**Bench micro titrator with magnetic stirrer and hand controller**

**Who and why**
- Small water, food and teaching laboratories that still titrate from glass burettes and judge the end point by eye.
- We are a specialist maker selling through laboratory dealers, whose technicians do the repairs.

**Dosing**
- 25 ml without refilling; refill within 15 s.
- Smallest addition 0.02 ml; a full dose right to 0.05 ml.
- Delivers against up to 5.5 bar.
- Handles dilute acids, alkalis and alcoholic solutions.
- A fast and a slow key. Dosing stops when a key is released or the controller's cord fails.

**Glassware**
- Stirs a 250 ml beaker, 68 mm across and 94 mm high, 0.35 kg full, at any speed up to at least 1,200 rpm.
- Draws from a reagent bottle standing alongside: 86 mm across, 184 mm high, 36 mm neck, filled to 120 mm.

**Size and handling**
- Within 320 × 200 × 350 mm (width, depth, height) with the controller docked, not counting dosing arm, cords, tubes and glassware.
- Fits under a shelf at 500 mm with the arm lifted.
- At most 5 kg without glassware.
- Screen and keys take a 5 N press while docked, without the controller coming off or the instrument tipping.

**Safety and service**
- 220 V, 50 Hz, at most 100 W; IEC 60320 C14 inlet; IEC 61010-1.
- A spilt beaker must not reach mains parts.
- A dealer reaches all liquid parts in 10 minutes with hex keys, tubes still connected and mains parts still covered.

**Volume and cost**
- 150 a year.
- Unit cost up to €1,000; tooling up to €5,000 in all.

**Our means**
- Own assembly, calibration and a small workshop. Regular suppliers for castings, glass, plastics, electronics, sheet metal, machining, springs, printing, profiles and finishing.

The designer's answer:

**What 25 ml and 5.5 bar ask for**

A 23 mm bore has an area of 415 mm², so 25 ml takes 60.2 mm of travel. At 5.5 bar the liquid pushes back with 0.55 × 415 ≈ 230 N. Seal friction adds perhaps 40 N, still to be measured. An error of 0.05 ml is 0.12 mm of piston travel, so the drive may have hardly any backlash. The worst load is a blocked line: the motor then pushes until it stalls.

**Where things stand**

| Choice | Options | Outcome |
|---|---|---|
| Dosing | Peristaltic pump | Hose wear shifts the dose; 0.05 in 25 ml is 0.2% |
| | Syringe, drive in line below | Motor and encoder (52 mm) plus screw travel (60), less 27 mm free under the lowered plunger: 389 mm high, limit 350 |
| | **Syringe, screw behind it, motor folded back by a belt** | 304 mm high |
| Valve | Two check valves | Bottle level (120 mm) is above the tip (109 mm): unless sprung, both open and it siphons; sprung ones can let some liquid back as they close, which counts in a 0.02 ml addition |
| | **Driven rotary valve** | Shut between its two positions |
| Stirrer | In front of the tower | The docked controller overhangs the front by 50 mm, past the beaker's middle (38), and blocks the dosing tip's way down |
| | **Beside the tower** | 274 mm wide, 171 deep |

An upright 8 mm plate divides the tower. Syringe and valve are on its wet front; screw, motor and electrics are behind.

**Pushing the piston**

- Two equal 20-tooth pulleys turn an 8 × 2 ball screw. One full motor step is 0.01 mm, or 0.0042 ml.
- The ball screw gives about 2,750 N per N m. Fixed sense resistors limit the NEMA 17 motor to 0.112 N m at speed, or 306 N before drag in the preloaded nut and bearings, against 270 N needed.
- At a crawl 0.124 N m gives 342 N, or 8.2 bar. The syringe is rated at 10 bar. A relief valve would pass liquid that is counted as dosed, so the current limit protects the syringe instead.
- A preloaded nut and a preloaded angular contact pair at the top remove axial play. The screw hangs from that pair in tension; the lower bearing floats and takes belt pull.
- Syringe and screw are 38 mm apart. At stall, two rail blocks 41 mm apart each carry 342 × 38 / 41 = 317 N.
- The plunger arm's thinnest section, 24 × 7.5 mm, sees about 34 MPa; doubled for the notch at its corner, 68 stays below 6061-T6's fatigue strength of about 97.

**A valve that seals and still turns**

A PTFE rotor turns 120° on a flat PPSU seat. Six disc springs press it with 254 N on a 12 mm face, less its channel: 2.4 MPa, against 0.82 MPa of liquid at stall. With friction of 0.15 at a 4 mm mean radius it needs 0.15 N m; the geared motor gives 0.3. A notch lets leakage drip out on the wet side.

**Small drops**

The capillary tip is 0.7 mm across. Surface tension holds about π × 0.7 mm × 0.072 N/m × 0.7 = 0.11 mN, a drop of 0.011 ml. Its 0.5 mm bore would jet at over 10 m/s at full piston speed, so that speed is for refilling. The firmware holds the fast key to 1 mm/s: 415 mm³/s through 0.196 mm² leaves at 2.1 m/s, and 25 ml takes a minute.

**Stirring through the plate**

A flat brushless motor carries two magnets 1.5 mm below a 1 mm plate. It needs no gearing and reaches 1,500 rpm.

**Keeping liquid from the mains**

- Plate, hood, side cover and rear panel form an earthed metal box. The hood turns down outside the side cover and behind the rear panel, so no seam faces up.
- Only the arm's slot opens to the wet side; a guard stands between it and the mains wires.
- A sump below the syringe drains to the bench. A 2.5 mm kerb surrounds the stirrer's pocket.

**Docking the controller**

It hangs on an upturned steel hook, and two small magnets hold its top. The cradle behind it is 144 mm wide and 84 high, so presses on the screen and on the middle of either key fall inside its outline. A key's outer edge lies 0.9 mm outside: 5 N there gives 0.005 N m, against 0.36 from the magnets. A 5 N press at the screen's top edge tips rearward with 0.94 N m; the weight resists with about 2 N m.

**Making 150 a year**

Moulds for the controller's two shells alone would use up the tooling money, so the plastic shells are printed. One simple extrusion die for the tower, still to be quoted, saves milling a deep housing.

| Pieces | Material | Process |
|---|---|---|
| Base | 6061-T6 | Milled from four sides, painted |
| Tower | 6063-T6 | Extruded, sawn, slot milled, painted; constant section, open at the back |
| Tower roof, platform, controller shells, key strips, keys, knob | PA12 | Powder printed, painted; 0.25 mm of play where shells meet their neighbours |
| Pump plate, foot and top blocks, carriage, plunger arm, valve motor plate | 6061-T6 | Milled; pump plate and arm anodised |
| Magnet carrier, index disc | 6061-T6 | Turned, then milled; disc anodised |
| Rear panel, side cover, bottom plate, roof strip | 5052-H32 | Laser cut, flat; roof strip painted |
| Hood, board carrier, mains guard | 5052-H32 | Laser cut, bent |
| Cradle | DC01 steel | Laser cut, bent, coated; magnets need steel |
| Bearing retainer, home flag, potentiometer bracket | 304 | Laser cut, last two bent |
| Valve shaft, pressure pad, pulley spacer | 303 | Turned; shaft also milled |
| Nozzle sleeve | 316 | Turned, polished |
| Valve body, housing | PPSU | Milled; seat lapped |
| Valve rotor | PTFE | Turned, milled, lapped |
| Tip holder | PP | Turned |
| Top plate | ABS | Cut, curled hot |
| Window, slot strips | Acrylic | Laser cut |
| Septum; display gasket | EPDM; foam | Laser cut |
| Three circuit boards | FR4 | Etched, reflowed |

Bought: motors, ball screw, rail, bearings, belt, syringe, fittings, tubes, gooseneck, disc springs, magnets, optical switches, 24 V supply, inlet, display, button, potentiometer, connectors, glassware and fasteners.

**Wires and tubes**

Leads run from the main board along the side cover. The encoder has the only five-pole socket, so it can't be swapped with a motor. The two motors, the two optical switches, and supply and stirrer feed can still be swapped in pairs; their plugs must be made different. A coiled six-core cord serves the controller. An oscillator on the key board makes 1 kHz pulses, which each key passes on through its own core; the main board doses only while they arrive at that rate. Keys that simply pulled their cores to ground would save the oscillator, but a core shorted to ground would then read as pressed. The delivery tube runs inside the gooseneck.

**Building and opening it**

1. Fit the stirrer, its board and the button to the base.
2. Build the pump with valve and syringe; bolt it to the base.
3. Add main board, rear panel, hood and side cover, then platform and bottom plate.
4. Fit the roof strip with the gooseneck; thread and tighten the tubes.
5. Slide the tower on from the front, fix it with four M3 screws at the back and hang up the controller.

For service the tower slides off again. The roof strip stays behind with both tubes, and the box stays shut.

**Check against the brief**

| Target | Verdict |
|---|---|
| 25 ml | Met: 60.2 mm needed, 63 between stops |
| Refill in 15 s | Met: 13 s with both valve changes |
| 0.02 ml addition | 0.011 ml calculated; to be tested |
| 0.05 ml error | To be tested after calibration |
| 5.5 bar | Not yet shown: at low current the motor leaves 291 N, less nut and bearing drag, against 270, of which 40 is a guess; drag, seal friction, valve seat and the push-in tip's hold to be tested. If force is short, more current needs a syringe rated above 10 bar |
| Liquids | Met with glass, PTFE and PPSU; ketones are excluded |
| Stop on release or cord fault | Release, a pulled plug, or a core broken or shorted to ground ends the key's pulses. The firmware stops dosing after 10 ms without them: at most 0.415 ml/s × 0.01 s = 0.004 ml more; to be tested |
| Beaker, 1,200 rpm | Beaker fits; motor gives 1,500 rpm, bar's hold to be tested |
| Bottle | Met: 35 mm septum on the 36 mm neck; tube ends 28 mm above the bench, below the 120 mm level |
| 320 × 200 × 350 mm | Met: 274 × 171 × 304 |
| 500 mm shelf | Met: 428 mm with arm lifted 60° |
| 5 kg | Met by estimate: about 4 kg; a steel base would add 1.1 kg |
| 5 N press | Met by calculation |
| 220 V, 100 W, C14 | Met: 31 W supply |
| IEC 61010-1, spill | To be tested |
| 10-minute access | To be tested |
| €1,000, tooling €5,000 | Not costed: quotes for parts and die must be added up before release; printed shells, extruded tower and flat sheet parts serve it |

With motor current 5% high, stall reaches 8.2 × 1.05 = 8.6 bar. Sense resistors for a ninth more current would make that 9.6, too close to the syringe's 10 for glass that holds acid or alkali. With the current 5% low, 306 × 0.95 = 291 N remain at speed, before that drag.

Open weak spots: there is no separate emergency stop; the mains switch at the back cuts all drives, and the buyer has yet to say whether that is enough. The piston has no brake: with power cut, some 40 N of seal friction can't hold 230 N at 5.5 bar, so the pump motor needs a power-off brake. The printed bezel's tolerance lets the display gasket's squeeze vary from 15 to 45%; the display's bosses must be faced to depth.

design.py (build123d, millimetres) builds the pieces and their assembly, and ends with product, the parts list, where each made piece names the folder of its shop programs. Part 1 of 4:

FILE: design.py
"""Bench micro titrator: 25 ml syringe pump, rotary valve, magnetic stirrer, gooseneck and hand controller."""

import math
from functools import cache

from build123d import *


# ---------------------------------------------------------------- body (x from the left wall, y from the front, z from the bench)
BODY_L, BODY_D, TOWER_W, TOWER_TOP = 240, 120, 118, 256
BASE_Z, SEAM_Z, PLATFORM_TOP = 1, 16.5, 32
CORNER_R, ROOF_R, EDGE_CHAMFER, SEAM_CHAMFER = 10, 3, 1.5, 0.7
END_R = PLATFORM_TOP - SEAM_Z
END_X = BODY_L - END_R
MID_X, MID_Y = TOWER_W / 2, BODY_D / 2
PLATFORM_X, PLATFORM_BOW, PLATFORM_R, PLATFORM_RIM = 133, 8.5, 5, 3
SLOT_W, SLOT_Z, WINDOW_Z = 12, (41, 215), (138, 179)
BUTTON_X, KNOB_X, KNOB_D, KNOB_T, KNOB_GAP = 151, 214, 26, 5.5, 0.8
STIR_AT = (179, MID_Y)
SCALE_R, SCALE_ARC, SCALE_TICK, SCALE_W = 14.5, (131, 175), 120, 0.6  # the knob's scale, in degrees from the right
WALL, ROOF_T, ROOF_LIP, FIT, SLIDE = 2, 2.5, 6, 0.25, 0.3  # FIT is the play round printed pieces, and SLIDE that of the tower round the box
BUTTON_HOLE, BUTTON_RELIEF, KNOB_HOLE, KNOB_BORE = 12.2, 0.4, 11, 5.7
TOP_T, STRIP_T = 1, 1
CLEAR, SINK_D = {3: 3.4, 4: 4.5}, 6.8  # ISO 273 clearance holes, and the mouth of an M3 countersink
HEAD_SEAT = {3: 6, 4: 8}  # counterbores for cap screws
LEAD_IN, SLIP = 0.4, 0.1  # the chamfer at the mouth of a seat, and the play round a bought pilot
THREAD = {"bottom plate": 6, "socket": 10, "plate edge": 7.5, "plate top": 8.5, "foot block": 9.5, "panel": 6, "top block": 8, "lead nut": 6, "arm": 6.5, "flag": 5.7}  # depths
TIGHT = 0.02  # holes for dowels and the bush are reamed or bored so much under size
INSERT_D, INSERT_DEPTH, PILOT_D = 4, 8, 1.7  # holes for M3 heat-set inserts and 2.2 tapping screws

# ---------------------------------------------------------------- base, inside and beneath
FLOOR_Z, DECK_Z, REBATE_Z = 6, 12, 4.2
STIR_POCKET, POCKET_R, KERB_W, KERB_H = (136, 4, 230, 116), 6, 1.7, 2.5  # the kerb keeps spills on the deck out of the stirrer
STIR_DRAINS, STIR_DRAIN_D = [(BUTTON_X, 10), (220, 8), (STIR_AT[0], 110)], 4.5
SUMP, SUMP_TONGUE, SUMP_Z, DRAIN_D = (5, 5, 113, 36.5), (24, 45), 8, 6  # it lies under syringe, valve and arm, and drains to the bench
GUTTER, GUTTER_Z = (106, 25, 113, 112), 14.5  # it leads what creeps in from the beaker's side to the sump
UNDER_POCKET, WIRE_CHANNEL, REBATE = (14, 48, 128, 102), (116, 55, 141, 69), (7, 40, 143, 104)
BOTTOM_SCREWS = [(x, y) for x in (10.5, 132) for y in (46, 95)]
FEET, FOOT_D, FOOT_H, FOOT_SEAT = [(x, y) for x in (22, 207) for y in (8.5, 111.5)], 10, 3, 10.5
PLATFORM_SCREWS, POST_D = [(142, 28), (181, 10), (148, 110), (219, 110)], 9
SOCKET_AT, SOCKET_TAIL = (0, 56, 9.5), 15  # M8 x 1 panel socket, whose potted tail reaches through the wall
WIRE_HOLE, WIRE_HOLE_D, BUSH_WAY_D, BELT_WAY_D = (23, 77), 10, 11, 20
KEY_WAY_D = 4.5  # ways for the key to the motor's screws
EDGE_BREAK = 0.3  # on the cut edges that a hand meets
SHEET_T, SHEET_R = 1.52, 2

# ---------------------------------------------------------------- syringe pump (x from the tower's middle)
STROKE, BORE, LEAD = 60, 23, 2  # 25 ml
OVER_TOP, OVER_BOTTOM = 1, 2  # the hard stops lie this far beyond the stroke
SYRINGE_Y, SCREW_Y, MOTOR_AT = 20, 58, (-8, 92)
ROOF_STRIP_T = 3.04
PLATE_Y, PLATE_T, PLATE_W, PLATE_TOP, ARM_SLOT = 46, 8, 88, TOWER_TOP - ROOF_STRIP_T - SHEET_T, (26, 135)  # y of the back face
DATUM_DEPTH, DATUM_PLAY, DATUM_R = 1, 0.04, 3.3  # milled grooves line up rail, top block and arm
DATUM_ROOM = 0.3  # rail and arm are screwed down against one flank of their groove, and the other stands so far off
FOOT_TOP, FOOT_WEB, FOOT_BACK = 33, 8, 114
FOOT_FACE_Z, FOOT_FACE_SCREWS, FOOT_DOWELS, DOWEL_FLOAT = 25, (-36, -20, 20, 36), (-28, 28), 0.4  # the right dowel stands in a slot
FOOT_SCREWS = [(s * x, y) for x, y in ((23, 64), (36, 96)) for s in (-1, 1)]
NEMA_W, NEMA_HOLES, NEMA_PILOT, NEMA_L, NEMA_SHAFT, BELT_TAKE_UP = 42.3, 31, 22, 40, 24, 2  # NEMA 17
PILOT_SLOT, FRAME_DOWEL_DEPTH = NEMA_PILOT + 0.2, 6
ENCODER_D, ENCODER_L = 30, 12
BEARING_ID, BEARING_OD, BEARING_W, BEARING_RELIEF, BEARING_FLOAT = 5, 16, 5, 13, 1  # 625, which takes the belt's pull only
PAIR_ID, PAIR_OD, PAIR_W, PAIR_RELIEF, PAIR_NIP = 6, 17, 12, 14, 0.4  # two 706A, good for 1 kN of thrust; they stand proud of their seat by the nip
RETAINER, RETAINER_T, RETAINER_SCREWS = (35, 22), 3.04, (-12.5, 12.5)
PULLEY_Z, PULLEY_L, PULLEY_D, PULLEY_TEETH, BELT_W = 7.5, 16, 12.2, 20, 6  # GT2
RAIL_X, RAIL_W, RAIL_L, RAIL_PITCH, RAIL_H = 31.5, 9, 155, 20, 6.5  # MGN9
RAIL_HOLES = [FOOT_TOP + 7.5 + k * RAIL_PITCH for k in range(8)]
BLOCK_W, BLOCK_H, BLOCK_HOLES, BLOCKS_Z = 20, 10, (15, 16), (117, 158)
CARRIAGE_Z, CARRIAGE_TOP, CARRIAGE_W, CARRIAGE_D, WING, WING_SEAT = 102.5, 138, 30, 22, (19.5, 95, 43, 171), 7
SCREW_D, SCREW_CLEAR, NUT_D, NUT_L, NUT_SEAT, NUT_FLANGE, NUT_PCD = 8, 9, 16, 12, 16.2, (29, 20, 4), 23  # ball screw 0802
ARM_SCREWS = [(x, z) for x in (-8, 8) for z in (119, 127)]
ARM_W, ARM_Z, ARM_TOP, NOSE_T, NOSE_Y, ARM_T, ARM_SEAT, NOSE_SEAT = 24, 79, 131, 11, 12, 10.5, 4, 4.5
TOP_BLOCK_Z, TOP_BLOCK, TOP_FLOOR, TOP_BLOCK_SCREWS, TOP_GROOVE_END = CARRIAGE_TOP + OVER_TOP, (32, 25), 2.5, (-12, 12), 177
FLAG_T, FLAG_H, FLAG_Z, FLAG_REACH, FLAG_SCREWS = 1.21, 16, 107, 11, [(y, 119) for y in (59.5, 65.5)]
HOME_BEAM, OPTO_REACH, OPTO_HOLES, OPTO_GAP, OPTO_H = (-22, 120), 9.5, 19, (4.2, 9.2), 13.4
BARREL_D, BARREL_Z, BARREL_ROOF, PISTON_Z, TIP_L = 28, 100, 179.6, 178, 12
ROD_D, PLUNGER_FOOT, BARB = 10, (14, 7), (8, 7)

# ---------------------------------------------------------------- valve (x from the tower's middle, z from the valve's axis)
VALVE_Z, VALVE_BODY, SEAT_Y, VALVE_BORE, WEEP = 204, (38, 32, 17.5), 26, 21, (8, 4.5)
PORT_R, PORT_ANGLE, PASSAGE_D, INLET_Y, OUTLET_Y = 3.5, 60, 1.6, 13.5, 21
PORT_X, PORT_Z = PORT_R * math.sin(math.radians(PORT_ANGLE)), PORT_R * math.cos(math.radians(PORT_ANGLE))
UNF_D, UNF_PITCH, PORT_DRILL, PORT_THREAD, PORT_DEPTH = 6.35, 0.907, 5.5, 6.5, 8.5  # flat-bottomed 1/4-28 UNF ports
VALVE_SCREWS, VALVE_DOWELS = [(x, z) for x in (-14, 14) for z in (-10, 10)], (-15, 15)
ROTOR_D, ROTOR_L, CHANNEL_DEPTH, PAD_D, PAD_CUP, PAD_FLOOR, DRIVE_PINS = 17, 6, 1.5, 20, 2.5, 2.5, 12
FACE_D, FACE_H = 12, 1  # the rotor's lapped sealing face
PIN_ANGLES, ROTOR_PIN_HOLE, BODY_DOWEL_HOLE = (150, 310), (2.1, 3.5), (3.1, 6)  # the pins lie unevenly, so the rotor fits one way only
NOSE_H, NOSE_R, FLANGE_D, FLANGE_T, JOURNAL_D, TAIL_D = 1, 5, 18, 2, 12, 10
BUSH_OD, SHOULDER_Y, TAIL_Y, CROSS_PIN_Y, DRIVE_SLOT, FLAT = 16, 47, 69.5, 64, (2.4, 8), 0.5
DISC_D, DISC_Y, DISC_T, HUB_D, HUB_Y, BEAM_R, NOTCHES = 30, 52, 1.5, 18, 57.5, 13, {0: 2, 2 * PORT_ANGLE: 3}
SPRING_OD, SPRING_ID, SPRING_T, SPRING_DISCS = 20, 10.2, 0.5, 6  # DIN 2093 C 20: 6.9 free, 4 fitted, 3 flat; 254 N give 2.4 MPa on the seat
THRUST_OD, THRUST_W, THRUST_SEAT = 18, 5.5, 1  # F10-18M
SPACER_L, SPACERS = 20, [(x, z) for x in (-16, 16) for z in (-16, 16)]
MOTOR_PLATE_W, MOTOR_PLATE_T, GEAR_BOSS, GEAR_PCD = 40, 6.5, 12, 28
TUBE_OD, TUBE_ID = 3.2, 1.6

# ---------------------------------------------------------------- stirrer
STIR_D, STIR_TOP, STIR_PCD, STIR_PILOT, CARRIER_SCREWS = 32, 23.5, 19, (8, 1), 16
STIR_SEAT, MAGNET_SEAT, CARRIER_SEAT = (8.2, 1.5), 10.1, 3
CARRIER_D, CARRIER_T, CARRIER_BORE, MAGNET_D, MAGNET_H, MAGNET_SPAN = 44, 6, 6, 10, 3, 26
STIR_BOARD, STIR_BOARD_AT = (28, 96), (KNOB_X, 56, SEAM_Z - 8.1)
STIR_BOARD_HOLES, BOARD_BOSS_D = [(9, -32), (9, 40), (-9, 2)], 7
STIR_PLUGS = {"J1": (2, 42), "J2": (4, -22), "J3": (3, 30)}  # poles, y on the board
POT_Y, BOARD_T, BOARD_R, BOARD_HOLE_D, KEY_HOLE_D = 11, 1.6, 2, 3.2, 2.7
POT_BUSH, POT_ARM, POT_FOOT, POT_SCREWS = 7, (188, 11, 221, 22), (199, 30), [(193.5, y) for y in (19, 26)]  # the potentiometer's bracket

# ---------------------------------------------------------------- chassis and electrics
BOX_X, BOX_TOP, REAR_X = (MID_X - PLATE_W / 2, MID_X + PLATE_W / 2), PLATE_TOP + SHEET_T, (5, TOWER_W - 5)  # a metal box shuts in all that is live
SIDE_SCREWS = [(PLATE_Y - PLATE_T / 2, 90), (PLATE_Y - PLATE_T / 2, 200), (106, 23)]  # two into the pump plate and one into the foot block
REAR_SCREWS = [(MID_X + x, FOOT_TOP - FOOT_WEB / 2) for x in (-39, -17, 17, 39)]
TOWER_SCREWS, TOWER_FLANGE = [(x, z) for x in (8.5, TOWER_W - 8.5) for z in (60, 230)], (11.5, 4)
ROOF_STRIP, ROOF_SCREWS = (40, 11, 65, 119), [(x, PLATE_Y - PLATE_T / 2) for x in (45, 60)]
ROOF_SEAL, ROOF_GAP, ROOF_FLARE = (2, 3), 1.4, 1  # sponge tape round the strip, which the roof's slot squeezes by 30%
HOOD_LIP, HOOD_PLAY, HOOD_EAVES = 10, 0.2, 2  # the hood is turned down outside side cover and rear panel, and overhangs the panel
STANDOFF_D, STANDOFF_L = 4.2, 6
BOARD_CARRIER, CARRIER_NUTS = (24, 142, 38.5, 234), [(29, z) for z in (160, 216)]
MAIN_BOARD, MAIN_BOARD_AT = (60, 108), (BOARD_CARRIER[2] - STANDOFF_L, 80, 188)
MAIN_BOARD_HOLES = [(x, y) for x in (-25, 25) for y in (-38, 38)]
MAIN_PLUGS = {"J1": (2, 7, 49), "J2": (4, 21, -49), "J3": (4, 21, 49), "J4": (3, -23, -49), "J5": (3, -10, 49), "J6": (6, -7.5, -49), "J7": (2, 8, -49), "J9": (5, -17.25, -29)}  # poles, x, y on the board
SUPPLY, SUPPLY_AT, SUPPLY_HOLES = (39.5, 91, 28.5), (82, 140.5), [(x, z) for x in (-16, 16) for z in (-41, 41)]
INLET_AT, INLET_CUT, INLET_TABS = (87, 59.5), (27.5, 47), [(-7, 8.5), (7, 8.5), (0, -10.5)]  # IEC 60320 C14 module: live, neutral, earth
GUARD_Y, GUARD, GUARD_STEP, GUARD_SCREWS = 73, (55, 87, 102.5, 105), (73.5, 87), [(x, 82) for x in (80, 96)]  # it keeps the mains wires from the carriage
EARTH_AT, BOND_AT, LUG_T, LOCK_T = (24, 112), (22.5, 70), 0.8, 0.5
VENTS, VENT = [(60, 194 + 7 * k) for k in range(6)] + [(45, 84 + 7 * k) for k in range(3)], (22, 3)

# ---------------------------------------------------------------- controller (x from its middle, y up its face, z out of its face)
HAND_W, HAND_H, HAND_T, HAND_TILT, HAND_AT = 186, 95, 20, 30, (MID_X, -49.5, 212.5)
SCREEN, SCREEN_AT = (110, 67), (-14, 50)
KEY_X, KEY_W, KEY_L, KEY_Y, KEY_STRIP_L, KEY_PROUD = 67, 12, 17.5, 46, 28.5, 0.2
GLAND_X, GLAND_H = 12, 14
HAND_WALL, LID_W, LID_T, LID_SEAT, KEY_STRIP_T, KEY_TRAVEL = 2.5, 165, 2, 15, 1.4, 0.3
LID_SCREWS, BOSS_D = [(x, y) for x in (-78.5, 78.5) for y in (7, 88)], 5.5
PANEL, DISPLAY_HOLES = (121, 76, 5), [(x, y) for x in (-64, 64) for y in (-27, 27)]  # 5 inch display
BEZEL_T, GASKET_T, GLASS_GAP = 1.7, 2, 1.4  # the glass touches only a foam gasket, which is squeezed by 30%
KEY_BOARD, KEY_BOARD_AT, KEY_BOARD_HOLES = (25, 64), (68.5, KEY_Y, -8.4), [(-3, -25), (-3, 25)]
KEY_PLUGS = {"J1": (6, 20), "J2": (4, -20)}  # poles, y on the board
SWITCH_H, KEY_FREE = 4.3, 0.4  # the key rests on its switch with this much room outward, so that no tolerance holds the switch shut
CRADLE_W, CRADLE_LOW, CRADLE_TOP = 144, 2, 86  # it backs screen, keys and lower edge, so a press doesn't lever the controller off
CRADLE_FOOT, CRADLE_BACK, CRADLE_SLIT, CRADLE_SLIT_L, CRADLE_R = 80, 17, 2, 8, 2
CRADLE_SCREWS, CRADLE_NOTCH = [(-25, 12), (25, 12)], (39, 10, 66)
HOOK_W, HOOK_Y, HOOK_L, HOOK_ANGLE, HOOK_WINDOW = 68, 16, 9.5, 45, 32  # an upturned hook, down which the controller's weight draws it on to the cradle
DOCK_MOUTH, DOCK_LAND, DOCK_WALL, DOCK_PLAY, FUNNEL, FUNNEL_DEPTH = 8, 0.8, 1.5, 0.5, 6, 5.5  # the hook's pocket catches it from 6 aside
DOCK_MAGNETS, DOCK_MAGNET = [(-56, 76), (56, 76)], (4, 2)  # 5 N together, half of what would tip the instrument

# ---------------------------------------------------------------- gooseneck, tubes, cord and glassware
NECK_ROOT, SUCTION_ROOT, SUCTION_RISE, FERRULE_H = (58, 25), (47, 17.5), (40, 23), 10
NOZZLE_AT, NECK_D, NECK_BORE, NECK_PITCH = (175, 56), 6.5, 3.8, 2
CROWN_S, CROWN_Z, RISE_Z, FALL_Z = 57, 382, 314, 298
NECK_REACH = math.dist(NECK_ROOT, NOZZLE_AT)
NECK_ANGLE = math.degrees(math.atan2(NOZZLE_AT[1] - NECK_ROOT[1], NOZZLE_AT[0] - NECK_ROOT[0]))
SLEEVE_Z, SLEEVE_D, SLEEVE_L, SLEEVE_CONE, HOLDER_D, HOLDER_L = 125, 11, 42, 11, 10, 13
NECK_SEAT, HOLDER_THREAD, HOLDER_PITCH = 12, (7, 8), 1  # M7 x 1
HOLDER_BORE, HOLDER_MOUTH = 3.5, 4.6  # the holder turns freely round the tube and its swollen end, and its cone closes the ferrule in the last half turn
TIP_FERRULE, TIP_FERRULE_CONE, TIP_FERRULE_SEAT = (5.2, 4), 30, 11  # flangeless ferrule for 3.2 tube, on a flat seat in the sleeve
JET_BORE, JET_D, JET_L, JET_SHANK = 0.5, 0.7, 3, 8  # a push-in capillary tip, whose drops are 0.01 ml
JET_BARB, JET_NECK, JET_LEAD = 1.8, 2, (1.3, 1)  # its barb is tight in any tube of 1.5 to 1.7 bore, and the tube closes behind it
BEAKER_D, BEAKER_H, BEAKER_WALL = 68, 94, 1.8
BOTTLE_AT, BOTTLE_D, BOTTLE_NECK, BOTTLE_H = (-220, 37), 86, 36, 184
CAP_D, CAP_Z, CAP_H, CAP_HOLE, CAP_FLUTES, CAP_FLUTE = 42, 167, 22, 15, 14, (2.6, 16)
DIP_Z, BOTTLE_TICKS = 28, [22 + 6.1 * k for k in range(17)]
SEPTUM_T, SEPTUM_SQUEEZE = 2, 0.3
SUCTION_ARCH = [(0, 289), (1, 313), (5, 327), (21, 342), (52, 352), (93, 356), (135, 354), (171, 349), (204, 337), (230, 315), (244, 292), (252, 269), (257, 240)]  # along, height
CORD_D, COIL_R, COIL_PITCH = 3, 4.8, 5
COIL_AXIS = [(3, 42, 293), (-1, 43, 284), (-14, 44, 254), (-25, 46, 212), (-34, 48, 173), (-42, 50, 131), (-53, 51, 96), (-64, 52, 60), (-72, 52, 34), (-71, 52, 20), (-65, 52, 10)]
CORD_TAIL, CORD_LOOP = [(-43, 55, 8.5), (-53, 54, 11.5)], [(0, 47, 296), (-5, 42, 301), (7, 34, 310), (30, 22, 319), (47, 17, 322), (61, 17, 321), (68, 18, 315)]

UP, DOWN, FRONT, BACK, LEFT, RIGHT = (0, 0, 1), (0, 0, -1), (0, -1, 0), (0, 1, 0), (-1, 0, 0), (1, 0, 0)


# ================================================================ helpers
def at(point, up=UP, x=None):
    """A place whose z runs along up."""
    return Location(Plane(point, x_dir=x or (BACK if abs(up[0]) > 0.9 else RIGHT), z_dir=up))


def level(z):
    return Plane.XY.offset(z)


def around(d, count, start=0):
    """Points on a pitch circle."""
    return [(d / 2 * math.cos(math.radians(start + 360 * k / count)), d / 2 * math.sin(math.radians(start + 360 * k / count))) for k in range(count)]


def shifted(points, origin):
    return [(x + origin[0], y + origin[1]) for x, y in points]


def patch(x0, y0, x1, y1, r=0):
    """A rectangle between two corners."""
    with BuildSketch(mode=Mode.PRIVATE) as sketch:
        with Locations(((x0 + x1) / 2, (y0 + y1) / 2)):
            RectangleRounded(x1 - x0, y1 - y0, r) if r else Rectangle(x1 - x0, y1 - y0)
    return sketch.sketch


def outline(corners):
    """A polygon; a third number rounds that corner."""
    with BuildSketch(mode=Mode.PRIVATE) as sketch:
        with BuildLine():
            Polyline(*[c[:2] for c in corners], close=True)
        make_face()
        for x, y, r in (c for c in corners if len(c) > 2):
            fillet(sketch.vertices().sort_by_distance((x, y, 0))[0], r)
    return sketch.sketch


def discs(points, d):
    with BuildSketch(mode=Mode.PRIVATE) as sketch:
        with Locations(*points):
            Circle(d / 2)
    return sketch.sketch


def oblong(a, b, d):
    """A slot between two centres."""
    with BuildSketch(mode=Mode.PRIVATE) as sketch:
        SlotCenterPoint(((a[0] + b[0]) / 2, (a[1] + b[1]) / 2), b, d)
    return sketch.sketch


def hexagon(flats):
    with BuildSketch(mode=Mode.PRIVATE) as sketch:
        RegularPolygon(flats / 2, 6, major_radius=False)
    return sketch.sketch


def raised(sketch, z0, z1, plane=Plane.XY):
    """A sketch between two heights above a plane, as the arguments of extrude."""
    return dict(to_extrude=plane.offset(z0) * sketch, amount=z1 - z0, dir=plane.z_dir)


def section(corners):
    """The half section (radius, z) of a round piece, for revolve."""
    return Plane.XZ * outline(corners)


def tapped(d, thread, drilled=None, core=None, point=True):
    """The room of a blind tapped hole from z = 0 downward: thread, tap drill and its point."""
    core, drilled = core or {3: 2.5, 4: 3.3}[d], drilled or thread + {3: 2, 4: 2.5}[d]
    with BuildPart(mode=Mode.PRIVATE) as part:
        revolve(section([(0, 0), (d / 2, 0), (d / 2, -thread), (core / 2, -thread), (core / 2, -drilled), (0, -drilled - 0.18 * core * point)]), Axis.Z)
    return part.part


def countersunk(depth):
    """The room of an ISO 10642 M3 screw from z = 0 downward."""
    with BuildPart(mode=Mode.PRIVATE) as part:
        revolve(section([(0, 0), (SINK_D / 2, 0), (CLEAR[3] / 2, (CLEAR[3] - SINK_D) / 2), (CLEAR[3] / 2, -depth), (0, -depth)]), Axis.Z)
    return part.part


def lead_in(d, size=LEAD_IN):
    """The chamfer at the mouth of a bore at z = 0."""
    with BuildPart(mode=Mode.PRIVATE) as part:
        revolve(section([(0, 0), (d / 2 + size, 0), (d / 2 - 0.1, -size - 0.1), (0, -size - 0.1)]), Axis.Z)
    return part.part


def each(shape, places):
    return [place * shape for place in places]


def bent(corners, thickness, radius):
    """The section of a bent strip: corners lie on one face, and the sheet lies to their left."""
    points = [Vector(*c) for c in corners]
    ways = [(b - a).normalized() for a, b in zip(points, points[1:])]
    lefts = [Vector(-w.Y, w.X) for w in ways]
    mitres = [lefts[0], *((p + q) / (1 + p.dot(q)) for p, q in zip(lefts, lefts[1:])), lefts[-1]]
    turns = [0, *(p.cross(q).Z for p, q in zip(ways, ways[1:])), 0]
    near = [(p.X, p.Y, *([radius + thickness * (t > 0)] if t else [])) for p, t in zip(points, turns)]
    far = [((p + m * thickness).X, (p + m * thickness).Y, *([radius + thickness * (t < 0)] if t else [])) for p, m, t in zip(points, mitres, turns)]
    return outline(near + far[::-1])


ACROSS = Plane(origin=(0, 0, 0), x_dir=RIGHT, z_dir=FRONT)  # sketch x and z, extrude toward the front
SIDEWAYS = Plane(origin=(0, 0, 0), x_dir=BACK, z_dir=RIGHT)  # sketch y and z, extrude to the right
SCREW_AT, STEPPER_AT = (MID_X, SCREW_Y), (MID_X + MOTOR_AT[0], MOTOR_AT[1])
STIR_SCREWS, FOOT_BOLTS = shifted(around(STIR_PCD, 3, 90), STIR_AT), shifted(FOOT_SCREWS, (MID_X, 0))
NEMA_SQUARE = [(i * NEMA_HOLES / 2, j * NEMA_HOLES / 2) for i in (-1, 1) for j in (-1, 1)]
NEMA_AT, MOTOR_SCREWS = shifted(NEMA_SQUARE, MOTOR_AT), shifted(NEMA_SQUARE, STEPPER_AT)
CARRIER_HOLES, MAGNETS, NUT_HOLES = around(CARRIER_SCREWS, 2, 90), around(MAGNET_SPAN, 2), around(NUT_PCD, 2, 30) + around(NUT_PCD, 2, -30)
HAND = Location(HAND_AT, (90 - HAND_TILT, 0, 0))
NECK = Location((*NECK_ROOT, 0), (0, 0, NECK_ANGLE))


# ================================================================ base and platform
def base_plan():
    return outline([(0, 0, CORNER_R), (BODY_L, 0), (BODY_L, BODY_D), (0, BODY_D, CORNER_R)])


def end_profile(inset=0):
    """The body seen from the front, with its half-round right end."""
    with BuildSketch(mode=Mode.PRIVATE) as sketch:
        add(patch(0, BASE_Z + inset, END_X, PLATFORM_TOP - inset))
        add(discs([(END_X, SEAM_Z)], 2 * (END_R - inset)))
    return sketch.sketch


def kerb_plan(play=0):
    (x0, y0, x1, y1), w = STIR_POCKET, KERB_W + play
    return patch(x0 - w, y0 - w, x1 + w, y1 + w, POCKET_R + w)


def sump_plan():
    (x0, y0, x1, y1), (width, end) = SUMP, SUMP_TONGUE
    left, right = MID_X - width / 2, MID_X + width / 2
    return outline([(x0, y0, POCKET_R), (x1, y0, POCKET_R), (x1, y1, POCKET_R), (right, y1), (right, end, 5), (left, end, 5), (left, y1), (x0, y1, POCKET_R)])


def make_base():
    with BuildPart() as part:
        extrude(**raised(end_profile(), -BODY_D, 0, ACROSS))
        split(bisect_by=level(SEAM_Z), keep=Keep.BOTTOM)
        fillet(part.edges().filter_by(Axis.Z).group_by(Axis.X)[0], CORNER_R)
        chamfer([e for e in part.edges() if e.center().Z < SEAM_Z - 5 and (e.center().Z < BASE_Z + 0.1 or e.geom_type == GeomType.CIRCLE) and abs(e.center().X - END_X) > 0.1], EDGE_CHAMFER)
        # stirrer pocket, with its kerb and drains, the board's bosses and the motor's seat
        bosses = shifted(STIR_BOARD_HOLES, STIR_BOARD_AT)
        extrude(**raised(kerb_plan(), SEAM_Z, SEAM_Z + KERB_H))
        extrude(**raised(patch(*STIR_POCKET, POCKET_R), FLOOR_Z, SEAM_Z + KERB_H), mode=Mode.SUBTRACT)
        extrude(**raised(discs(STIR_DRAINS, STIR_DRAIN_D) + discs(POT_SCREWS, 3), BASE_Z, FLOOR_Z), mode=Mode.SUBTRACT)
        extrude(**raised(stir_bosses(), FLOOR_Z, STIR_BOARD_AT[2]))
        extrude(**raised(discs(bosses, 3), BASE_Z, SEAM_Z), mode=Mode.SUBTRACT)
        extrude(**raised(discs([STIR_AT], STIR_SEAT[0]), FLOOR_Z - STIR_SEAT[1], FLOOR_Z), mode=Mode.SUBTRACT)
        add(each(countersunk(FLOOR_Z - BASE_Z), [at((*p, BASE_Z), DOWN) for p in PLATFORM_SCREWS + STIR_SCREWS]), mode=Mode.SUBTRACT)
        for x, d in ((BUTTON_X, BUTTON_HOLE), (KNOB_X, KNOB_HOLE)):
            extrude(**raised(oblong((x, SEAM_Z), (x, PLATFORM_TOP), d), -STIR_POCKET[1], 0, ACROSS), mode=Mode.SUBTRACT)
        # wiring room beneath the tower
        extrude(**raised(under_room(), BASE_Z, DECK_Z), mode=Mode.SUBTRACT)
        extrude(**raised(patch(*REBATE, POCKET_R), BASE_Z, REBATE_Z), mode=Mode.SUBTRACT)
        add(each(tapped(3, THREAD["bottom plate"]), [at((*p, REBATE_Z), DOWN) for p in BOTTOM_SCREWS]), mode=Mode.SUBTRACT)
        extrude(**raised(oblong(SCREW_AT, STEPPER_AT, BELT_WAY_D) + discs([WIRE_HOLE], WIRE_HOLE_D), DECK_Z, SEAM_Z), mode=Mode.SUBTRACT)
        extrude(**raised(discs(FOOT_BOLTS, CLEAR[4]), DECK_Z, SEAM_Z), mode=Mode.SUBTRACT)
        extrude(**raised(discs(FOOT_BOLTS, HEAD_SEAT[4]), BASE_Z, DECK_Z), mode=Mode.SUBTRACT)
        extrude(**raised(discs(MOTOR_SCREWS, KEY_WAY_D), BASE_Z, SEAM_Z), mode=Mode.SUBTRACT)
        add(at(SOCKET_AT, LEFT) * tapped(8, THREAD["socket"], UNDER_POCKET[0] + 1, 7), mode=Mode.SUBTRACT)
        # sump, gutter, drain and feet
        extrude(**raised(sump_plan(), SUMP_Z, SEAM_Z), mode=Mode.SUBTRACT)
        extrude(**raised(patch(*GUTTER, DATUM_R), GUTTER_Z, SEAM_Z), mode=Mode.SUBTRACT)
        extrude(**raised(discs([(MID_X, SYRINGE_Y)], DRAIN_D), BASE_Z, SUMP_Z), mode=Mode.SUBTRACT)
        extrude(**raised(discs(FEET, FOOT_SEAT), BASE_Z, FOOT_H), mode=Mode.SUBTRACT)
    return part.part


def stir_bosses():
    """Lands for the stirrer board: two ledges on the right wall and one boss."""
    (x, y0), (_, y1), free = shifted(STIR_BOARD_HOLES, STIR_BOARD_AT)
    r, wall = BOARD_BOSS_D / 2, STIR_POCKET[2]
    ledge = lambda y: outline([(wall + 1, y - 3 * r), (wall, y - 3 * r), (wall, y - r, r), (x - r, y - r, r - 0.1), (x - r, y + r, r - 0.1), (wall, y + r, r), (wall, y + 3 * r), (wall + 1, y + 3 * r)])
    return ledge(y0) + ledge(y1) + discs([free], BOARD_BOSS_D)


def under_room():
    (x0, y0, x1, y1), (_, c0, c1, c2) = UNDER_POCKET, WIRE_CHANNEL
    return outline([(x0, y0, POCKET_R), (x1, y0, POCKET_R), (x1, c0), (c1, c0, POCKET_R), (c1, c2, POCKET_R), (x1, c2), (x1, y1, POCKET_R), (x0, y1, POCKET_R)])


def bottom_plan():
    x0, y0, x1, y1 = REBATE
    return patch(x0 + 0.3, y0 + 0.3, x1 - 0.3, y1 - 0.3, POCKET_R) - discs(BOTTOM_SCREWS, CLEAR[3])


def make_bottom_plate():
    with BuildPart() as part:
        extrude(bottom_plan(), SHEET_T, dir=UP)
    return part.part


def platform_plan(inset=0, right=BODY_L + 5):
    """The platform seen from above: its left edge bows toward the tower."""
    bow = (MID_Y**2 + PLATFORM_BOW**2) / (2 * PLATFORM_BOW)
    with BuildSketch(mode=Mode.PRIVATE) as sketch:
        add(patch(0, inset, right, BODY_D - inset))
        with Locations((PLATFORM_X - PLATFORM_BOW + bow, MID_Y)):
            Circle(bow - inset, mode=Mode.INTERSECT)
        fillet(sketch.vertices().filter_by(lambda v: v.X < PLATFORM_X + 10), PLATFORM_R - min(inset, PLATFORM_RIM))
    return sketch.sketch


def make_platform():
    with BuildPart() as part:
        extrude(**raised(platform_plan(), SEAM_Z, PLATFORM_TOP + 1))
        extrude(**raised(end_profile(), -BODY_D - 1, 1, ACROSS), mode=Mode.INTERSECT)
        chamfer([e for e in part.edges() if e.center().Z > SEAM_Z + 8.5 and abs(e.center().X - END_X) > 0.1], EDGE_CHAMFER)
        # seam between the button and the round end
        groove = outline([(0, SEAM_Z), (SEAM_CHAMFER, SEAM_Z), (0, SEAM_Z + SEAM_CHAMFER)])
        extrude(**raised(groove, BUTTON_X, BODY_L, SIDEWAYS), mode=Mode.SUBTRACT)
        # the knob's scale
        dial = Plane((KNOB_X, 0, SEAM_Z), x_dir=RIGHT, z_dir=FRONT)
        with BuildSketch(dial):
            SlotArc(CenterArc((0, 0), SCALE_R, SCALE_ARC[0], SCALE_ARC[1] - SCALE_ARC[0], mode=Mode.PRIVATE), SCALE_W)
            with PolarLocations(SCALE_R, 1, SCALE_TICK):
                SlotOverall(2, SCALE_W)
        extrude(amount=-0.4, mode=Mode.SUBTRACT)
        # recess for the top plate, and the room inside with its rebate for the kerb
        with BuildPart(mode=Mode.SUBTRACT):
            extrude(**raised(platform_plan(PLATFORM_RIM), SEAM_Z, PLATFORM_TOP + 1))
            extrude(**raised(end_profile(TOP_T), -BODY_D, 0, ACROSS), mode=Mode.SUBTRACT)
        with BuildPart(mode=Mode.SUBTRACT):
            extrude(**raised(platform_plan(STIR_POCKET[1]), SEAM_Z, PLATFORM_TOP))
            extrude(**raised(end_profile(TOP_T + 2.5), -BODY_D, 0, ACROSS), mode=Mode.INTERSECT)
        extrude(**raised(kerb_plan(FIT), SEAM_Z, SEAM_Z + KERB_H + FIT), mode=Mode.SUBTRACT)
        extrude(**raised(discs([STIR_AT], CARRIER_D + 5), SEAM_Z, PLATFORM_TOP), mode=Mode.SUBTRACT)
        extrude(**raised(discs(PLATFORM_SCREWS, POST_D), FLOOR_Z, PLATFORM_TOP - 2))
        extrude(**raised(discs(PLATFORM_SCREWS, INSERT_D), FLOOR_Z, FLOOR_Z + INSERT_DEPTH), mode=Mode.SUBTRACT)
        extrude(**raised(discs([(BUTTON_X, SEAM_Z)], BUTTON_HOLE) + discs([(KNOB_X, SEAM_Z)], KNOB_HOLE), -STIR_POCKET[1], 0, ACROSS), mode=Mode.SUBTRACT)
        # the button clamps the base alone, and the platform slips in between its flange and its nut
        extrude(**raised(discs([(BUTTON_X, SEAM_Z)], 15.3), -BUTTON_RELIEF, 0, ACROSS), mode=Mode.SUBTRACT)
        extrude(**raised(discs([(BUTTON_X, SEAM_Z)], 17), -STIR_POCKET[1], BUTTON_RELIEF - STIR_POCKET[1], ACROSS), mode=Mode.SUBTRACT)
    return part.part


TOP_WRAP = 87  # degrees by which the top plate curls down the round end


def make_top_plate():
    with BuildPart() as part:
        extrude(**raised(end_profile() - end_profile(TOP_T), -BODY_D, 0, ACROSS))
        extrude(**raised(platform_plan(PLATFORM_RIM + FIT), SEAM_Z, PLATFORM_TOP + 1), mode=Mode.INTERSECT)
        drop = 2 * END_R * math.tan(math.radians(90 - TOP_WRAP))
        extrude(**raised(outline([(END_X, SEAM_Z), (END_X + 2 * END_R, SEAM_Z), (END_X + 2 * END_R, SEAM_Z + drop)]), -BODY_D, 0, ACROSS), mode=Mode.SUBTRACT)
    return part.part


def make_knob():
    """z runs from the face along the shaft; the knurled and split 6 mm shaft bites into the bore."""
    with BuildPart() as part:
        revolve(section([(0, 0), (KNOB_D / 2, 0, 0.5), (KNOB_D / 2, KNOB_T), (5, KNOB_T), (5, KNOB_T + 5.5), (0, KNOB_T + 5.5)]), Axis.Z)
        extrude(**raised(discs([(0, 0)], KNOB_BORE), 2, KNOB_T + 5.5), mode=Mode.SUBTRACT)
        add(at((0, 0, KNOB_T + 5.5)) * lead_in(KNOB_BORE), mode=Mode.SUBTRACT)
        extrude(**raised(patch(-KNOB_D / 2, -0.4, -KNOB_D / 2 + 6, 0.4), 0, 0.4), mode=Mode.SUBTRACT)
    return part.part


POT_CORNERS = [(POT_Y - SHEET_T, POT_ARM[3]), (POT_Y - SHEET_T, FLOOR_Z), (POT_FOOT[1], FLOOR_Z)]


def make_pot_bracket():
    """It stands beside the stirrer board, and reaches over it to the potentiometer's bush."""
    x0, z0, x1, _ = POT_ARM
    with BuildPart() as part:
        extrude(**raised(bent(POT_CORNERS, SHEET_T, SHEET_R), x0, x1, SIDEWAYS))
        extrude(**raised(patch(POT_FOOT[0], 0, x1, POT_FOOT[1]), FLOOR_Z, z0), mode=Mode.SUBTRACT)
        extrude(**raised(discs([(KNOB_X, SEAM_Z)], POT_BUSH + 0.2), -POT_Y, 0, ACROSS), mode=Mode.SUBTRACT)
        extrude(**raised(discs(POT_SCREWS, CLEAR[3]), FLOOR_Z, z0), mode=Mode.SUBTRACT)
    return part.part


CARRIER = [(CARRIER_BORE / 2 + LEAD_IN, 0), (CARRIER_D / 2 - 0.4, 0), (CARRIER_D / 2, 0.4), (CARRIER_D / 2, CARRIER_T), (CARRIER_BORE / 2, CARRIER_T), (CARRIER_BORE / 2, LEAD_IN)]


def make_magnet_carrier():
    with BuildPart() as part:
        revolve(section(CARRIER), Axis.Z)
        extrude(**raised(discs(MAGNETS, MAGNET_SEAT), CARRIER_T - MAGNET_H, CARRIER_T), mode=Mode.SUBTRACT)
        with Locations(level(CARRIER_T)), Locations(*CARRIER_HOLES):
            CounterBoreHole(CLEAR[3] / 2, HEAD_SEAT[3] / 2, CARRIER_SEAT)
    return part.part


# ================================================================ tower
def slot_recess(play=FIT):
    return oblong((0, SLOT_Z[0] + SLOT_W / 2), (0, SLOT_Z[1] - SLOT_W / 2), SLOT_W + 2 * play)


def slot_plan(z0, z1):
    """A length of the front slot, which ends in half rounds."""
    with BuildSketch(mode=Mode.PRIVATE) as sketch:
        add(slot_recess(0))
        add(patch(-SLOT_W, z0, SLOT_W, z1), mode=Mode.INTERSECT)
    return sketch.sketch


EAVES_Z, SLOT_PAD = TOWER_TOP - ROOF_R, SLOT_W / 2 + WALL


def tower_section():
    """An extruded channel, open at the back, with a pad behind the front slot and two flanges for the rear panel's screws."""
    (flange, thick), mouth = TOWER_FLANGE, REAR_X[0] - SLIDE
    left = [(MID_X - SLOT_PAD, WALL + STRIP_T), (MID_X - SLOT_PAD - STRIP_T, WALL), (WALL, WALL, CORNER_R - WALL), (WALL, FOOT_BACK - thick, 1), (flange, FOOT_BACK - thick, 0.5), (flange, FOOT_BACK, 0.5),
            (mouth, FOOT_BACK, 0.4), (mouth, BODY_D)]
    with BuildSketch(mode=Mode.PRIVATE) as sketch:
        add(patch(0, 0, TOWER_W, BODY_D, CORNER_R))
        add(outline(left + [(TOWER_W - x, *rest) for x, *rest in left[::-1]]), mode=Mode.SUBTRACT)
        fillet(sketch.vertices().group_by(Axis.Y)[-1], 0.8)
    return sketch.sketch


def window_opening():
    return patch(1 - SLOT_W / 2, WINDOW_Z[0] + 1, SLOT_W / 2 - 1, WINDOW_Z[1] - 1, 2)


TOWER_FRONT = Plane((MID_X, 0, 0), x_dir=RIGHT, z_dir=FRONT)


def make_tower():
    with BuildPart() as part:
        extrude(**raised(tower_section(), SEAM_Z, EAVES_Z))
        extrude(**raised(slot_recess(), -STRIP_T, 0, TOWER_FRONT), mode=Mode.SUBTRACT)
        extrude(**raised(window_opening(), -WALL - STRIP_T, 0, TOWER_FRONT), mode=Mode.SUBTRACT)
        extrude(**raised(discs(TOWER_SCREWS, 3), -FOOT_BACK, TOWER_FLANGE[1] - FOOT_BACK, ACROSS), mode=Mode.SUBTRACT)
    return part.part


SEAL_END = ROOF_STRIP[3] - ROOF_R


def round_the_strip(gap):
    """The roof strip's outline, grown by a gap, as far back as its seal runs."""
    x0, y0, x1, _ = ROOF_STRIP
    return outline([(x0 - gap, y0 - gap, ROOF_R + gap), (x1 + gap, y0 - gap, ROOF_R + gap), (x1 + gap, SEAL_END), (x0 - gap, SEAL_END)])


def roof_slot():
    """Its mouth flares, and leads the seal in as the tower slides on."""
    left, right = ROOF_STRIP[0] - ROOF_GAP, ROOF_STRIP[2] + ROOF_GAP
    return round_the_strip(ROOF_GAP) + outline([(left, SEAL_END), (right, SEAL_END), (right + ROOF_FLARE, BODY_D), (left - ROOF_FLARE, BODY_D)])


def make_tower_roof():
    """It is bonded into the tower by its lip, and the joint is filled under the paint."""
    inset = lambda w: patch(w, w, TOWER_W - w, BODY_D + CORNER_R, CORNER_R - w)
    ceiling, screws = TOWER_TOP - ROOF_T, shifted(CRADLE_SCREWS, (MID_X, 0))
    with BuildPart() as part:
        extrude(**raised(patch(0, 0, TOWER_W, BODY_D, CORNER_R), EAVES_Z - ROOF_LIP, TOWER_TOP))
        fillet(part.edges().group_by(Axis.Z)[-1], ROOF_R)
        split(bisect_by=level(EAVES_Z))
        # lip, slot for the roof strip and bosses for the cradle
        lip = inset(WALL + FIT) - patch(0, FOOT_BACK - TOWER_FLANGE[1] - 2, TOWER_W, 2 * BODY_D) - patch(MID_X - SLOT_PAD - 2, 0, MID_X + SLOT_PAD + 2, CORNER_R)
        extrude(**raised(lip, EAVES_Z - ROOF_LIP, EAVES_Z))
        extrude(**raised(inset(2 * WALL + FIT), EAVES_Z - ROOF_LIP, ceiling), mode=Mode.SUBTRACT)
        extrude(**raised(roof_slot(), ceiling, TOWER_TOP), mode=Mode.SUBTRACT)
        extrude(**raised(discs(screws, POST_D), TOWER_TOP - INSERT_DEPTH - 1.5, ceiling))
        extrude(**raised(discs(screws, INSERT_D), TOWER_TOP - INSERT_DEPTH, TOWER_TOP), mode=Mode.SUBTRACT)
    return part.part


def roof_strip_plan():
    return patch(*ROOF_STRIP, ROOF_R) - discs([NECK_ROOT], 8.4) - discs([SUCTION_ROOT], 6)


def make_roof_strip():
    """It stays on the pump plate with the gooseneck and both tubes when the tower is taken off."""
    with BuildPart() as part:
        extrude(roof_strip_plan(), ROOF_STRIP_T, dir=UP)
        add(each(countersunk(ROOF_STRIP_T), [at((*p, ROOF_STRIP_T)) for p in ROOF_SCREWS]), mode=Mode.SUBTRACT)
    return part.part


def make_roof_seal():
    """Bought tape, stuck round the strip's edge; it is drawn at its free thickness."""
    with BuildPart() as part:
        extrude(round_the_strip(ROOF_SEAL[0]) - round_the_strip(0), ROOF_SEAL[1], dir=UP)
    return part.part


LOWER_STRIP, UPPER_STRIP = (SLOT_Z[0], WINDOW_Z[0] - 0.1), (WINDOW_Z[1] + 0.1, SLOT_Z[1])


def make_lower_strip():
    with BuildPart() as part:
        extrude(slot_plan(*LOWER_STRIP), STRIP_T, dir=UP)
    return part.part


def make_upper_strip():
    with BuildPart() as part:
        extrude(slot_plan(*UPPER_STRIP), STRIP_T, dir=UP)
    return part.part


def make_window():
    with BuildPart() as part:
        extrude(slot_plan(*WINDOW_Z), STRIP_T, dir=UP)
    return part.part


def on_hand(x, y, z):
    return tuple((HAND * Pos(x, y, z)).position)


HOOK_RISE, HOOK_OUT = math.cos(math.radians(HOOK_ANGLE)), math.sin(math.radians(HOOK_ANGLE))


def cradle_corners():
    """The face of the cradle that looks at the controller, seen from the right: foot and slope."""
    _, y, z = on_hand(0, CRADLE_LOW, -HAND_T)
    top = TOWER_TOP + SHEET_T
    return [(CRADLE_BACK, top), (y + (top - z) * math.tan(math.radians(HAND_TILT)), top), (y, z)]


def hook_corners():
    """The same face along the hook, from its tip down to the cradle's lower edge."""
    return [on_hand(0, y, depth - HAND_T)[1:] for y, depth in ((HOOK_Y + HOOK_L * HOOK_RISE, HOOK_L * HOOK_OUT), (HOOK_Y, 0), (CRADLE_LOW, 0))]


def cradle_face():
    """The right half of the slope, in the controller's x and y, with a wing that rises beside the foot."""
    side, slit = CRADLE_W / 2, CRADLE_FOOT / 2
    root = CRADLE_LOW + math.dist(*cradle_corners()[1:]) - CRADLE_SLIT_L
    return [(side, CRADLE_LOW, 5), (side, CRADLE_TOP, 5), (slit + CRADLE_SLIT, CRADLE_TOP, CRADLE_R), (slit + CRADLE_SLIT, root), (slit, root)]


def hook_window():
    """The opening in the slope that frees the hook, with a relief at each end of its bend."""
    half, foot = HOOK_W / 2 + CRADLE_SLIT, HOOK_Y - CRADLE_SLIT
    reliefs = discs([(s * (half - CRADLE_SLIT / 2), foot) for s in (-1, 1)], CRADLE_SLIT)
    return outline([(-half, foot), (half, foot), (half, HOOK_WINDOW, CRADLE_R), (-half, HOOK_WINDOW, CRADLE_R)]) + reliefs

def make_cradle():
    slope, (slit, root) = Plane(Pos(-MID_X, 0, 0) * HAND), cradle_face()[-1]
    x0, y0, x1 = CRADLE_NOTCH
    with BuildPart() as part:
        extrude(**raised(bent(cradle_corners(), SHEET_T, SHEET_R), -slit, slit, SIDEWAYS))
        for s in (-1, 1):
            wing = outline([(s * x, *rest) for x, *rest in [(0, root), (0, CRADLE_LOW), *cradle_face()]])
            extrude(**raised(wing, -HAND_T - SHEET_T, -HAND_T, slope))
        extrude(**raised(hook_window(), -HAND_T - 5, 0, slope), mode=Mode.SUBTRACT)
        extrude(**raised(bent(hook_corners(), SHEET_T, SHEET_R), -HOOK_W / 2, HOOK_W / 2, SIDEWAYS))
        extrude(**raised(discs(CRADLE_SCREWS, CLEAR[3]) + patch(x0 - MID_X, y0, x1 - MID_X, 2 * CRADLE_BACK, CRADLE_R), TOWER_TOP, TOWER_TOP + SHEET_T), mode=Mode.SUBTRACT)
        ends = [(Vector(0, *cradle_corners()[0]), slit), (Vector(0, *hook_corners()[0]), HOOK_W / 2)]
        fillet([e for e in part.edges() if abs(e.length - SHEET_T) < 0.01 and any((e.center() - end - (s * x, 0, 0)).length < SHEET_T for end, x in ends for s in (-1, 1))], CRADLE_R)
    return part.part


# ================================================================ the box round the drives and the electrics
LIP_X, LIP_Z, EAVES_Y = BOX_X[0] - SHEET_T - HOOD_PLAY, BOX_TOP - HOOD_LIP, FOOT_BACK + SHEET_T + HOOD_EAVES


def chassis_outline():
    """The rear panel, over x and z; its head stands up inside the hood."""
    (x0, x1), left, right, shoulder, top = REAR_X, LIP_X + SLIDE, BOX_X[1] - SLIDE, LIP_Z - SLIDE, PLATE_TOP - SLIDE
    return outline([(x0, SEAM_Z, 2), (x1, SEAM_Z, 2), (x1, shoulder, 2), (right, shoulder), (right, top, SHEET_R), (left, top, SHEET_R), (left, shoulder), (x0, shoulder, 2)])


def chassis_vents():
    with BuildSketch(mode=Mode.PRIVATE) as sketch:
        with Locations(*VENTS):
            SlotOverall(*VENT)
    return sketch.sketch


def chassis_plan():
    (x, z), (w, h) = INLET_AT, INLET_CUT
    with BuildSketch(mode=Mode.PRIVATE) as sketch:
        add(chassis_outline())
        add(patch(x - w / 2, z - h / 2, x + w / 2, z + h / 2, 1), mode=Mode.SUBTRACT)
        add(discs(shifted(SUPPLY_HOLES, SUPPLY_AT), STANDOFF_D) + discs([EARTH_AT], 4), mode=Mode.SUBTRACT)
        add(discs(REAR_SCREWS + CARRIER_NUTS + TOWER_SCREWS, CLEAR[3]), mode=Mode.SUBTRACT)
        add(chassis_vents(), mode=Mode.SUBTRACT)
    return sketch.sketch


def make_chassis():
    with BuildPart() as part:
        extrude(**raised(chassis_plan(), -FOOT_BACK - SHEET_T, -FOOT_BACK, ACROSS))
    return part.part


HOOD_CORNERS = [(LIP_X, LIP_Z), (LIP_X, PLATE_TOP), (BOX_X[1], PLATE_TOP), (BOX_X[1], SEAM_Z)]
DRIP_CORNERS, DRIP_X = [(FOOT_BACK, PLATE_TOP), (EAVES_Y + SHEET_R, PLATE_TOP), (EAVES_Y + SHEET_R, LIP_Z)], (LIP_X + SHEET_R, BOX_X[1] - SHEET_R)


def make_hood():
    """No seam of the box faces up: what lands on the hood drips off outside the side cover and behind the rear panel."""
    with BuildPart() as part:
        extrude(**raised(bent(HOOD_CORNERS, SHEET_T, SHEET_R), -EAVES_Y, PLATE_T - PLATE_Y, ACROSS))
        extrude(**raised(patch(FOOT_BACK, SEAM_Z, EAVES_Y, LIP_Z), BOX_X[1], BOX_X[1] + SHEET_T, SIDEWAYS), mode=Mode.SUBTRACT)
        extrude(**raised(bent(DRIP_CORNERS, SHEET_T, SHEET_R), *DRIP_X, SIDEWAYS))
        extrude(**raised(discs(ROOF_SCREWS, CLEAR[3]), PLATE_TOP, BOX_TOP), mode=Mode.SUBTRACT)
        extrude(**raised(discs(SIDE_SCREWS, CLEAR[3]), BOX_X[1], BOX_X[1] + SHEET_T, SIDEWAYS), mode=Mode.SUBTRACT)
    return part.part


def side_cover_plan():
    return patch(PLATE_Y - PLATE_T, SEAM_Z, FOOT_BACK, PLATE_TOP - SHEET_R, 1) - discs(SIDE_SCREWS, CLEAR[3])


def make_side_cover():
    with BuildPart() as part:
        extrude(**raised(side_cover_plan(), BOX_X[0] - SHEET_T, BOX_X[0], SIDEWAYS))
    return part.part


CARRIER_CORNERS = [(BOARD_CARRIER[0], PLATE_Y), (BOARD_CARRIER[2], PLATE_Y), (BOARD_CARRIER[2], FOOT_BACK), (BOARD_CARRIER[0], FOOT_BACK)]
MAIN_STANDOFFS = shifted(MAIN_BOARD_HOLES, MAIN_BOARD_AT[1:])


def make_board_carrier():
    """A channel from the pump plate to the rear panel, on which the main board faces the side cover."""
    _, z0, web, z1 = BOARD_CARRIER
    with BuildPart() as part:
        extrude(**raised(bent(CARRIER_CORNERS, SHEET_T, SHEET_R), z0, z1))
        extrude(**raised(discs(MAIN_STANDOFFS, STANDOFF_D), web - SHEET_T, web, SIDEWAYS), mode=Mode.SUBTRACT)
        extrude(**raised(discs(CARRIER_NUTS, STANDOFF_D), -FOOT_BACK, -PLATE_Y, ACROSS), mode=Mode.SUBTRACT)
    return part.part


GUARD_CORNERS = [(GUARD_Y, GUARD[3]), (GUARD_Y, FOOT_TOP), (GUARD_STEP[1], FOOT_TOP)]


def make_mains_guard():
    x0, z0, x1, _ = GUARD
    with BuildPart() as part:
        extrude(**raised(bent(GUARD_CORNERS, SHEET_T, SHEET_R), x0, x1, SIDEWAYS))
        extrude(**raised(patch(x0, GUARD_Y, *GUARD_STEP), FOOT_TOP, z0), mode=Mode.SUBTRACT)
        extrude(**raised(discs(GUARD_SCREWS, CLEAR[3]), FOOT_TOP, z0), mode=Mode.SUBTRACT)
    return part.part


# ================================================================ syringe pump
HOME_HOLES = [(HOME_BEAM[0] - OPTO_REACH, HOME_BEAM[1] + s * OPTO_HOLES / 2) for s in (-1, 1)]
INDEX_HOLES = [(s * OPTO_HOLES / 2, VALVE_Z + BEAM_R + OPTO_REACH) for s in (-1, 1)]
PLATE_TAPS = HOME_HOLES + INDEX_HOLES + shifted(VALVE_SCREWS + SPACERS, (0, VALVE_Z))
RAIL_SCREWS, PLATE_SCREWS = [(RAIL_X, z) for z in RAIL_HOLES], [(x, FOOT_FACE_Z) for x in FOOT_FACE_SCREWS]
DATUM_Y, PAIR_Z, TOP_BLOCK_H = PLATE_Y - DATUM_DEPTH, TOP_BLOCK_Z + TOP_FLOOR, TOP_FLOOR + PAIR_W - PAIR_NIP
TOP_BLOCK_HOLES, BOARD_HOLES, BOND_HOLE = [(x, TOP_BLOCK_Z + TOP_BLOCK_H / 2) for x in TOP_BLOCK_SCREWS], shifted(CARRIER_NUTS, (-MID_X, 0)), shifted([BOND_AT], (-MID_X, 0))
PLATE_CLEAR_3, PLATE_CLEAR_4 = TOP_BLOCK_HOLES + BOARD_HOLES, RAIL_SCREWS + PLATE_SCREWS
PLATE_DOWELS = [(x, FOOT_FACE_Z) for x in FOOT_DOWELS] + [(x, VALVE_Z) for x in VALVE_DOWELS]
PLATE_EDGE_TAPS = [((s * PLATE_W / 2, z, PLATE_Y - y), (s, 0, 0), THREAD["plate edge"]) for s in (-1, 1) for y, z in SIDE_SCREWS[:2]]  # place, way out, depth
PLATE_EDGE_TAPS += [((x - MID_X, PLATE_TOP, PLATE_Y - y), BACK, THREAD["plate top"]) for x, y in ROOF_SCREWS]


def plate_plan():
    w, (slot, top) = PLATE_W / 2, ARM_SLOT
    return outline([(-w, SEAM_Z), (-slot / 2, SEAM_Z), (-slot / 2, top, 5), (slot / 2, top, 5), (slot / 2, SEAM_Z), (w, SEAM_Z), (w, PLATE_TOP, 3), (-w, PLATE_TOP, 3)])


def rail_groove():
    """The rail lies against its inner flank, on the side where the carriage's shoulder meets the blocks."""
    half, run_out = RAIL_W / 2, DATUM_R + 0.2
    return patch(RAIL_X - half, FOOT_TOP - run_out, RAIL_X + half + DATUM_ROOM, FOOT_TOP + RAIL_L + run_out, DATUM_R)


def top_groove():
    """The top block slides down it on to a ledge, whose corners are relieved."""
    half = (TOP_BLOCK[0] + DATUM_PLAY) / 2
    reliefs = [oblong((s * (half - 2.2), TOP_BLOCK_Z + 2.2), (s * (half - 5), TOP_BLOCK_Z + 5), 2 * DATUM_R) for s in (-1, 1)]
    return outline([(-half, TOP_BLOCK_Z), (half, TOP_BLOCK_Z), (half, TOP_GROOVE_END, DATUM_R), (-half, TOP_GROOVE_END, DATUM_R)]) + reliefs


def dowel_slot():
    x, z = PLATE_DOWELS[1]
    return oblong((x - DOWEL_FLOAT, z), (x + DOWEL_FLOAT, z), 3 + TIGHT)


def make_pump_plate():
    """y is the height above the bench; z runs from the dry back face to the wet front."""
    with BuildPart() as part:
        extrude(plate_plan(), PLATE_T, dir=UP)
        extrude(**raised(rail_groove() + top_groove(), 0, DATUM_DEPTH), mode=Mode.SUBTRACT)
        extrude(**raised(discs(PLATE_TAPS, 3) + discs(BOND_HOLE, 4) + discs(PLATE_CLEAR_3, CLEAR[3]) + discs(PLATE_CLEAR_4, CLEAR[4]), 0, PLATE_T), mode=Mode.SUBTRACT)
        extrude(**raised(discs(PLATE_DOWELS[:1], 3 + TIGHT) + dowel_slot() + discs(PLATE_DOWELS[2:], 3 - TIGHT) + discs([(0, VALVE_Z)], BUSH_OD - TIGHT), 0, PLATE_T), mode=Mode.SUBTRACT)
        add(at((0, VALVE_Z, PLATE_T)) * lead_in(BUSH_OD), mode=Mode.SUBTRACT)
        add([at(point, way) * tapped(3, depth) for point, way, depth in PLATE_EDGE_TAPS], mode=Mode.SUBTRACT)
    return part.part


FOOT_PANEL_TAPS = [((x - MID_X, FOOT_BACK, z), BACK) for x, z in REAR_SCREWS] + [((s * PLATE_W / 2, *SIDE_SCREWS[2]), (s, 0, 0)) for s in (-1, 1)]  # place, way out
FOOT_GUARD_TAPS = shifted(GUARD_SCREWS, (-MID_X, 0))


def foot_plan():
    w = PLATE_W / 2
    return outline([(-w, PLATE_Y), (w, PLATE_Y), (w, FOOT_BACK, 1), (-w, FOOT_BACK, 1)])


def belt_room():
    (x, y), a, b = MOTOR_AT, NEMA_HOLES / 2 + 3.75, NEMA_HOLES / 2 + 4.5
    return outline([(x - a, y - b, 3.5), (-15, y - b), (-15, SCREW_Y - 9, 5), (15, SCREW_Y - 9, 5), (15, SCREW_Y + 8, 5), (x + a, y - b), (x + a, y + b, 3.5), (x - a, y + b, 3.5)])


def take_up(point, d):
    """A slot in which the motor slides to tension the belt."""
    return oblong((point[0], point[1] - BELT_TAKE_UP / 2), (point[0], point[1] + BELT_TAKE_UP / 2), d)
